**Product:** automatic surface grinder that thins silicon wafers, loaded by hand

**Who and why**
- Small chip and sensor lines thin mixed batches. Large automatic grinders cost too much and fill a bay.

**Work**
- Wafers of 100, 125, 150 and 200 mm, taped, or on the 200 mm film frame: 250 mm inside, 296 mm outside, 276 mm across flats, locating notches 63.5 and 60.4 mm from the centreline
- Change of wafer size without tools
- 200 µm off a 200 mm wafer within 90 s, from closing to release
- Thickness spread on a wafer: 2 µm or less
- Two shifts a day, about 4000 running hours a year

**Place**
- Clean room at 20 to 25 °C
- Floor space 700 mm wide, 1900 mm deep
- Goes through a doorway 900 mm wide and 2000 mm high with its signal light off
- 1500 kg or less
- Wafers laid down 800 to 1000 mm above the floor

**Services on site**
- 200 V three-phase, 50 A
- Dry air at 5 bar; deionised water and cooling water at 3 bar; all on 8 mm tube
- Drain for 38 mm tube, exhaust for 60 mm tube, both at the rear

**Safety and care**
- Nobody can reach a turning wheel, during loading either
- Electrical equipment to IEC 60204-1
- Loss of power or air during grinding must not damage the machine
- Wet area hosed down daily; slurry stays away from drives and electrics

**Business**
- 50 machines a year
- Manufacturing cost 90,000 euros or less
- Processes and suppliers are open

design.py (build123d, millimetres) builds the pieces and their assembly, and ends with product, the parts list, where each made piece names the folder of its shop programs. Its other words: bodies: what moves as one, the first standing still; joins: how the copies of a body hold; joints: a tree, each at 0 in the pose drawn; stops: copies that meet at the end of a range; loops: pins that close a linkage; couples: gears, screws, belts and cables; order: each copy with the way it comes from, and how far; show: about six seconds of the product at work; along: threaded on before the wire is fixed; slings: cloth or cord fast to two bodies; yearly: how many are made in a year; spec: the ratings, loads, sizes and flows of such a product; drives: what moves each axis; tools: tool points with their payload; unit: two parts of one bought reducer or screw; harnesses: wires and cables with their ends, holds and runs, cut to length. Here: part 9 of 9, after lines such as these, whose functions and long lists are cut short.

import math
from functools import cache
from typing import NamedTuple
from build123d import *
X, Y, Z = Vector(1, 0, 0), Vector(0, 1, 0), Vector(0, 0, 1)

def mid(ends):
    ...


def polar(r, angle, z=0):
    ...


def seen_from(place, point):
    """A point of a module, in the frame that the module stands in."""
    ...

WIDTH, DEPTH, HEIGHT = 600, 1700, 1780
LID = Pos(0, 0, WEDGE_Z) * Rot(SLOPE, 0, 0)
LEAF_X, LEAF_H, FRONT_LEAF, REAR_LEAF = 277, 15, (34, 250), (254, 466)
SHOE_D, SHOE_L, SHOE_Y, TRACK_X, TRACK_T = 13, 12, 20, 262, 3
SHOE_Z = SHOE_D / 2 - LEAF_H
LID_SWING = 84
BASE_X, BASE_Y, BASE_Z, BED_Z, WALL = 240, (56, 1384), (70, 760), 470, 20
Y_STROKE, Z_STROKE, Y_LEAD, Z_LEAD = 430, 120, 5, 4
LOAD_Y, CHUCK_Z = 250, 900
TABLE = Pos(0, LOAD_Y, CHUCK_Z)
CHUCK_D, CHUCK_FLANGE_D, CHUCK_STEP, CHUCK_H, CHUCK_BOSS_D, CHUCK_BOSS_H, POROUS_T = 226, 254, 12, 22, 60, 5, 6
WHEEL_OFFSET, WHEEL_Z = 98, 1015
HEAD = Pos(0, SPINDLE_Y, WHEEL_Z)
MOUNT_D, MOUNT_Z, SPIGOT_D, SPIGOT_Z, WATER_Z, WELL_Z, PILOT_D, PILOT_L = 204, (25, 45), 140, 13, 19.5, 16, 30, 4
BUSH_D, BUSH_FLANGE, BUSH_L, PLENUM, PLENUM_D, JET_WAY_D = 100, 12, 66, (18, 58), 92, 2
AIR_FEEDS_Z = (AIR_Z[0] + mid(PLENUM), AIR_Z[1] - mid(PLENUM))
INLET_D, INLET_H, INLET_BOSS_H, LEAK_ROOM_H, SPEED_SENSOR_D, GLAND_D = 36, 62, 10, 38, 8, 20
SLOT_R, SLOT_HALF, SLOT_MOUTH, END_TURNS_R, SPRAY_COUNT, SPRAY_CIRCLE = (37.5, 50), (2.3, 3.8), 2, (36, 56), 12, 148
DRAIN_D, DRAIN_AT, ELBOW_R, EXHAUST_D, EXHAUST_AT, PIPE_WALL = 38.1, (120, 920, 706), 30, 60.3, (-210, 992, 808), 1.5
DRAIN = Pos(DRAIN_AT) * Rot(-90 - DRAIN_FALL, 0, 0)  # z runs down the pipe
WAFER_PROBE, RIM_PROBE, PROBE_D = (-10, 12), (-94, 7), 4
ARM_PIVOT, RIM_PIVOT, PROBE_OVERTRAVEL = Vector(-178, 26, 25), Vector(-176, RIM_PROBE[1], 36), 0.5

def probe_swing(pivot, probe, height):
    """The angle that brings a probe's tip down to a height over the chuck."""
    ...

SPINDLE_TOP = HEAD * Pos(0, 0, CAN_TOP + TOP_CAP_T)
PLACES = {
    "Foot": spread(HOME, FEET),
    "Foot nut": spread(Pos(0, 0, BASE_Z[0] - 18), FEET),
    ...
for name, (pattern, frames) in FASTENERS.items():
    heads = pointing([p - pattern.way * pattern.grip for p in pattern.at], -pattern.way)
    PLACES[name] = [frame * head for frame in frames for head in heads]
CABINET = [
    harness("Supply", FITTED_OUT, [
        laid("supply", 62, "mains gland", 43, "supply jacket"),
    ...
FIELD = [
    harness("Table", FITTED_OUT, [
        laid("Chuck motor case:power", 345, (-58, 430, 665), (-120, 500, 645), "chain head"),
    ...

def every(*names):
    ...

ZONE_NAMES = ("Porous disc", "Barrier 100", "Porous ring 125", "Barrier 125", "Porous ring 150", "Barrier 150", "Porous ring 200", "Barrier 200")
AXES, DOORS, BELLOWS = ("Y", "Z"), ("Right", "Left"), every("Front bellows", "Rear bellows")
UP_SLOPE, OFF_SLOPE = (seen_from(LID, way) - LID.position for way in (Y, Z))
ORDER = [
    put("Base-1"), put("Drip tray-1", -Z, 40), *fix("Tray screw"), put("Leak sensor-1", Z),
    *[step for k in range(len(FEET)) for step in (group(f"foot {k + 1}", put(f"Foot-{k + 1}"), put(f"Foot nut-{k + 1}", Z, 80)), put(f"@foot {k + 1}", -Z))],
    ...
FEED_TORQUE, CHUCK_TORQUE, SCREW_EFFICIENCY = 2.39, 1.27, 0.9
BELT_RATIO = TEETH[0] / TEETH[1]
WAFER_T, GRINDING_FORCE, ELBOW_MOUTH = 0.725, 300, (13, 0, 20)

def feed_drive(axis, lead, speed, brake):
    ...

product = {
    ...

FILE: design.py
    "loops": [{"between": ["frame", "lid fold"], "type": "slot", "at": seen_from(LID, (LEAF_X + SHOE_L / 2, SHOE_Y, SHOE_Z)), "axis": X, "along": UP_SLOPE}],
    "couples": [
        {"follows": "y screw", "drive": "y axis", "ratio": -360 / Y_LEAD, "between": ["Y ball screw-1", "Y ball nut-1"], "unit": True},
        {"follows": "z screw", "drive": "z axis", "ratio": -360 / Z_LEAD, "between": ["Z ball screw-1", "Z ball nut-1"], "unit": True},
        {"follows": "chuck motor", "drive": "chuck", "between": ["Motor pulley-1", "Chuck pulley-1"], "belt": "Belt-1"},
    ],
    "slings": [[copy, "frame", "y axis"] for copy in BELLOWS],
    "drives": [
        feed_drive("Y", Y_LEAD, 200, False),
        feed_drive("Z", Z_LEAD, 50, True),
        {"joint": "wheel", "by": ["Motor stator-1", "Motor rotor-1"], "rated": 5.9, "peak": 8.8, "speed": 7000 * 6, "brake": False},
        {"joint": "chuck", "by": every("Chuck motor case", "Chuck motor shaft"), "rated": 0.95 * CHUCK_TORQUE * BELT_RATIO, "peak": 18, "speed": 300 * 6, "brake": False},
        *[{"joint": name, "by": every("Gauge head", lever), "rated": 0.25, "peak": 0.3, "speed": speed, "brake": False}  # a piston of 10 at 5 bar, 8 from the pivot
          for name, lever, speed in (("wafer probe", "Gauge lever", 1.7), ("rim probe", "Rim head", 3.5))],
    ],
    "tools": [
        {"on": "Porous disc-1", "at": TABLE.position, "payload_kg": 2},
        {"on": "Wheel body-1", "at": HEAD.position, "payload_kg": 0},
    ],
    # Supply: 200 V three-phase, 35 A, by the mains gland, isolator, main breaker and filter. Two contactors in series feed the spindle inverter
    #   (winding 15 A, its thermistor, speed sensor) and, behind a branch breaker, three servo drives (chuck 2.6 A, Y 4.1 A, Z 4.1 A and its brake; an encoder cable each).
    # Earth: from the terminals to filter, inverter, drives, power supply, cage and column, and in their cables to the motors. Covers are earthed by their screws, on bare seats.
    # Supply: 24 V 10 A, from the power supply behind the other branch breaker, by fused terminals to controller and gauge amplifier 0.6 A, touch screen 0.8 A, safety controller 2.5 A
    #   (with the contactors' coils, the guards' bolts, the drives' logic and the brake) and interface board 2.8 A. The board feeds the fans; it switches the air, water, vacuum,
    #   drain and coolant valves, lubricator, tower and lamp, and reads the position and leak sensors, the oil, pressure, vacuum and flow switches and the keys.
    # The safety controller has three circuits of two channels each.
    #   Stop switch: the servos lose their torque and the Z brake closes; the inverter brakes the wheel (0.054 kg m2 from 7000 rpm at 8.8 Nm: 4.5 s), and after 6 s
    #   its torque and both contactors drop. Only the power key, turned on against its spring, resets it. If the mains fail, the inverter brakes on the wheel's own energy.
    #   Lid: it is released with the table at the front and the head up, and takes the torque off the three servos alone; the wheel runs on in its chamber.
    #   Side doors: they are released by the mode key once the inverter reports standstill, and take the torque off all four drives. Nothing bridges a guard, and without current all stay locked.
    # Air, 5 bar: by the air unit and the valve island to the two probes' lifts, the ejector, blow-off and purge; past the valves, by check valve and reservoir, to the spindle's bearing,
    #   at whose port the pressure switch's line branches off. From 5 down to 3 bar the reservoir feeds the jets' 100 L/min for 7 s, which outlasts the braking.
    # Vacuum: chuck, vacuum valve, separator, check valve, ejector; the drain valve is shut. Blow-off air and clean water come in by check valves on the chuck's side of the
    #   shut vacuum valve, and can leave only through the pores. Between wafers the drain valve opens, and purge air empties the separator from its bottom.
    # Water, 3 bar: by its valves to wheel and nozzle (each through a flowmeter), gauge and chuck. Coolant goes by its valve round the motor and back by the flow switch.
    #   The leak sensor in the drip tray shuts them all.
    "harnesses": CABINET + FIELD,
    "order": ORDER,
    "show": [
        {"move": {"lid": LID_SWING}, "seconds": 0.8},
        {"move": {"lid": 0}, "seconds": 0.5},
        {"move": {"y axis": Y_STROKE, "chuck": 90}, "seconds": 1},
        {"move": {"z axis": CHUCK_Z + 3 - WHEEL_Z, "wafer probe": probe_swing(ARM_PIVOT, WAFER_PROBE, WAFER_T), "rim probe": probe_swing(RIM_PIVOT, RIM_PROBE, 0.2),
                  "wheel": 720, "chuck": 180}, "seconds": 0.8},
        {"move": {"z axis": CHUCK_Z + 0.5 - WHEEL_Z, "wheel": 3600, "chuck": 720}, "seconds": 1.2, "steady": True},
        {"move": {"z axis": 0, "wafer probe": 0, "rim probe": 0, "wheel": 3960}, "seconds": 0.6},
        {"move": {"y axis": 0}, "seconds": 0.8},
        {"move": {"lid": LID_SWING, "mode key": 45, "right lock": 90}, "seconds": 0.6},
        {"move": {"right door": 90}, "seconds": 0.7},
    ],
    "spec": {
        "size": [WIDTH, DEPTH, None],
        "grams": 1300000,  # dry
        "wafer": 200,
        "rpm": 7000,
        "watts": 4200,
        "volts": 200,
        "bar": 5,
        "mbar": 200,
        "range_c": [20, 25],
        "vacuum": every("Chuck frame", "Table", "Zone selector", "Work shaft"),
        "wetted": every("Chuck frame", *ZONE_NAMES, "Frame ring", "Table", "Deck", "Table cover", "Wheel body", "Wheel mount", "Spindle shaft", "Pan", "Chamber", "Gauge arm",
                        "Zone selector", "Work shaft", "Water inlet", "Lance", "Nose cover", "Wheel nozzle", "Gauge pipe", "Gauge post"),
        "meets": ["deionised water", "silicon slurry"],
        "flows": [
            {"of": "water", "bar": 3, "in": seen_from(SPINDLE_TOP, (0, 0, INLET_H + 20)), "out": seen_from(HEAD, polar(SPRAY_CIRCLE / 2, 180 / SPRAY_COUNT, SPIGOT_Z)), "bore": 2},
            {"of": "water", "bar": 3, "in": seen_from(PLACES["Spindle elbow"][2], ELBOW_MOUTH), "out": seen_from(PLACES["Spindle elbow"][1], ELBOW_MOUTH), "bore": 3},
            {"of": "water", "bar": 0, "in": (*DRAIN_AT[:2], BASE_Z[1]), "out": seen_from(DRAIN, Z * (DEPTH - DRAIN_AT[1] - 3)), "bore": 30},
            {"of": "air", "bar": 5, "in": seen_from(PLACES["Air elbow"][0], ELBOW_MOUTH), "out": seen_from(HEAD, (-mid((BUSH_D, PLENUM_D)) / 2, 0, AIR_FEEDS_Z[0])), "bore": 3},
            {"of": "air", "bar": 0.8, "in": seen_from(TABLE, Z * -CHUCK_STEP), "out": seen_from(PLACES["Vacuum fitting"][0], Z * 20), "bore": 4},  # the chuck's vacuum
        ],
        "loads": [{"on": "Wheel body-1", "newtons": GRINDING_FORCE, "way": Z}, {"on": "Chuck frame-1", "newtons": GRINDING_FORCE, "way": -Z}],
        "mates": [["Chuck frame-1", "wafer chuck 200", TABLE.position, Z]],
    },
}
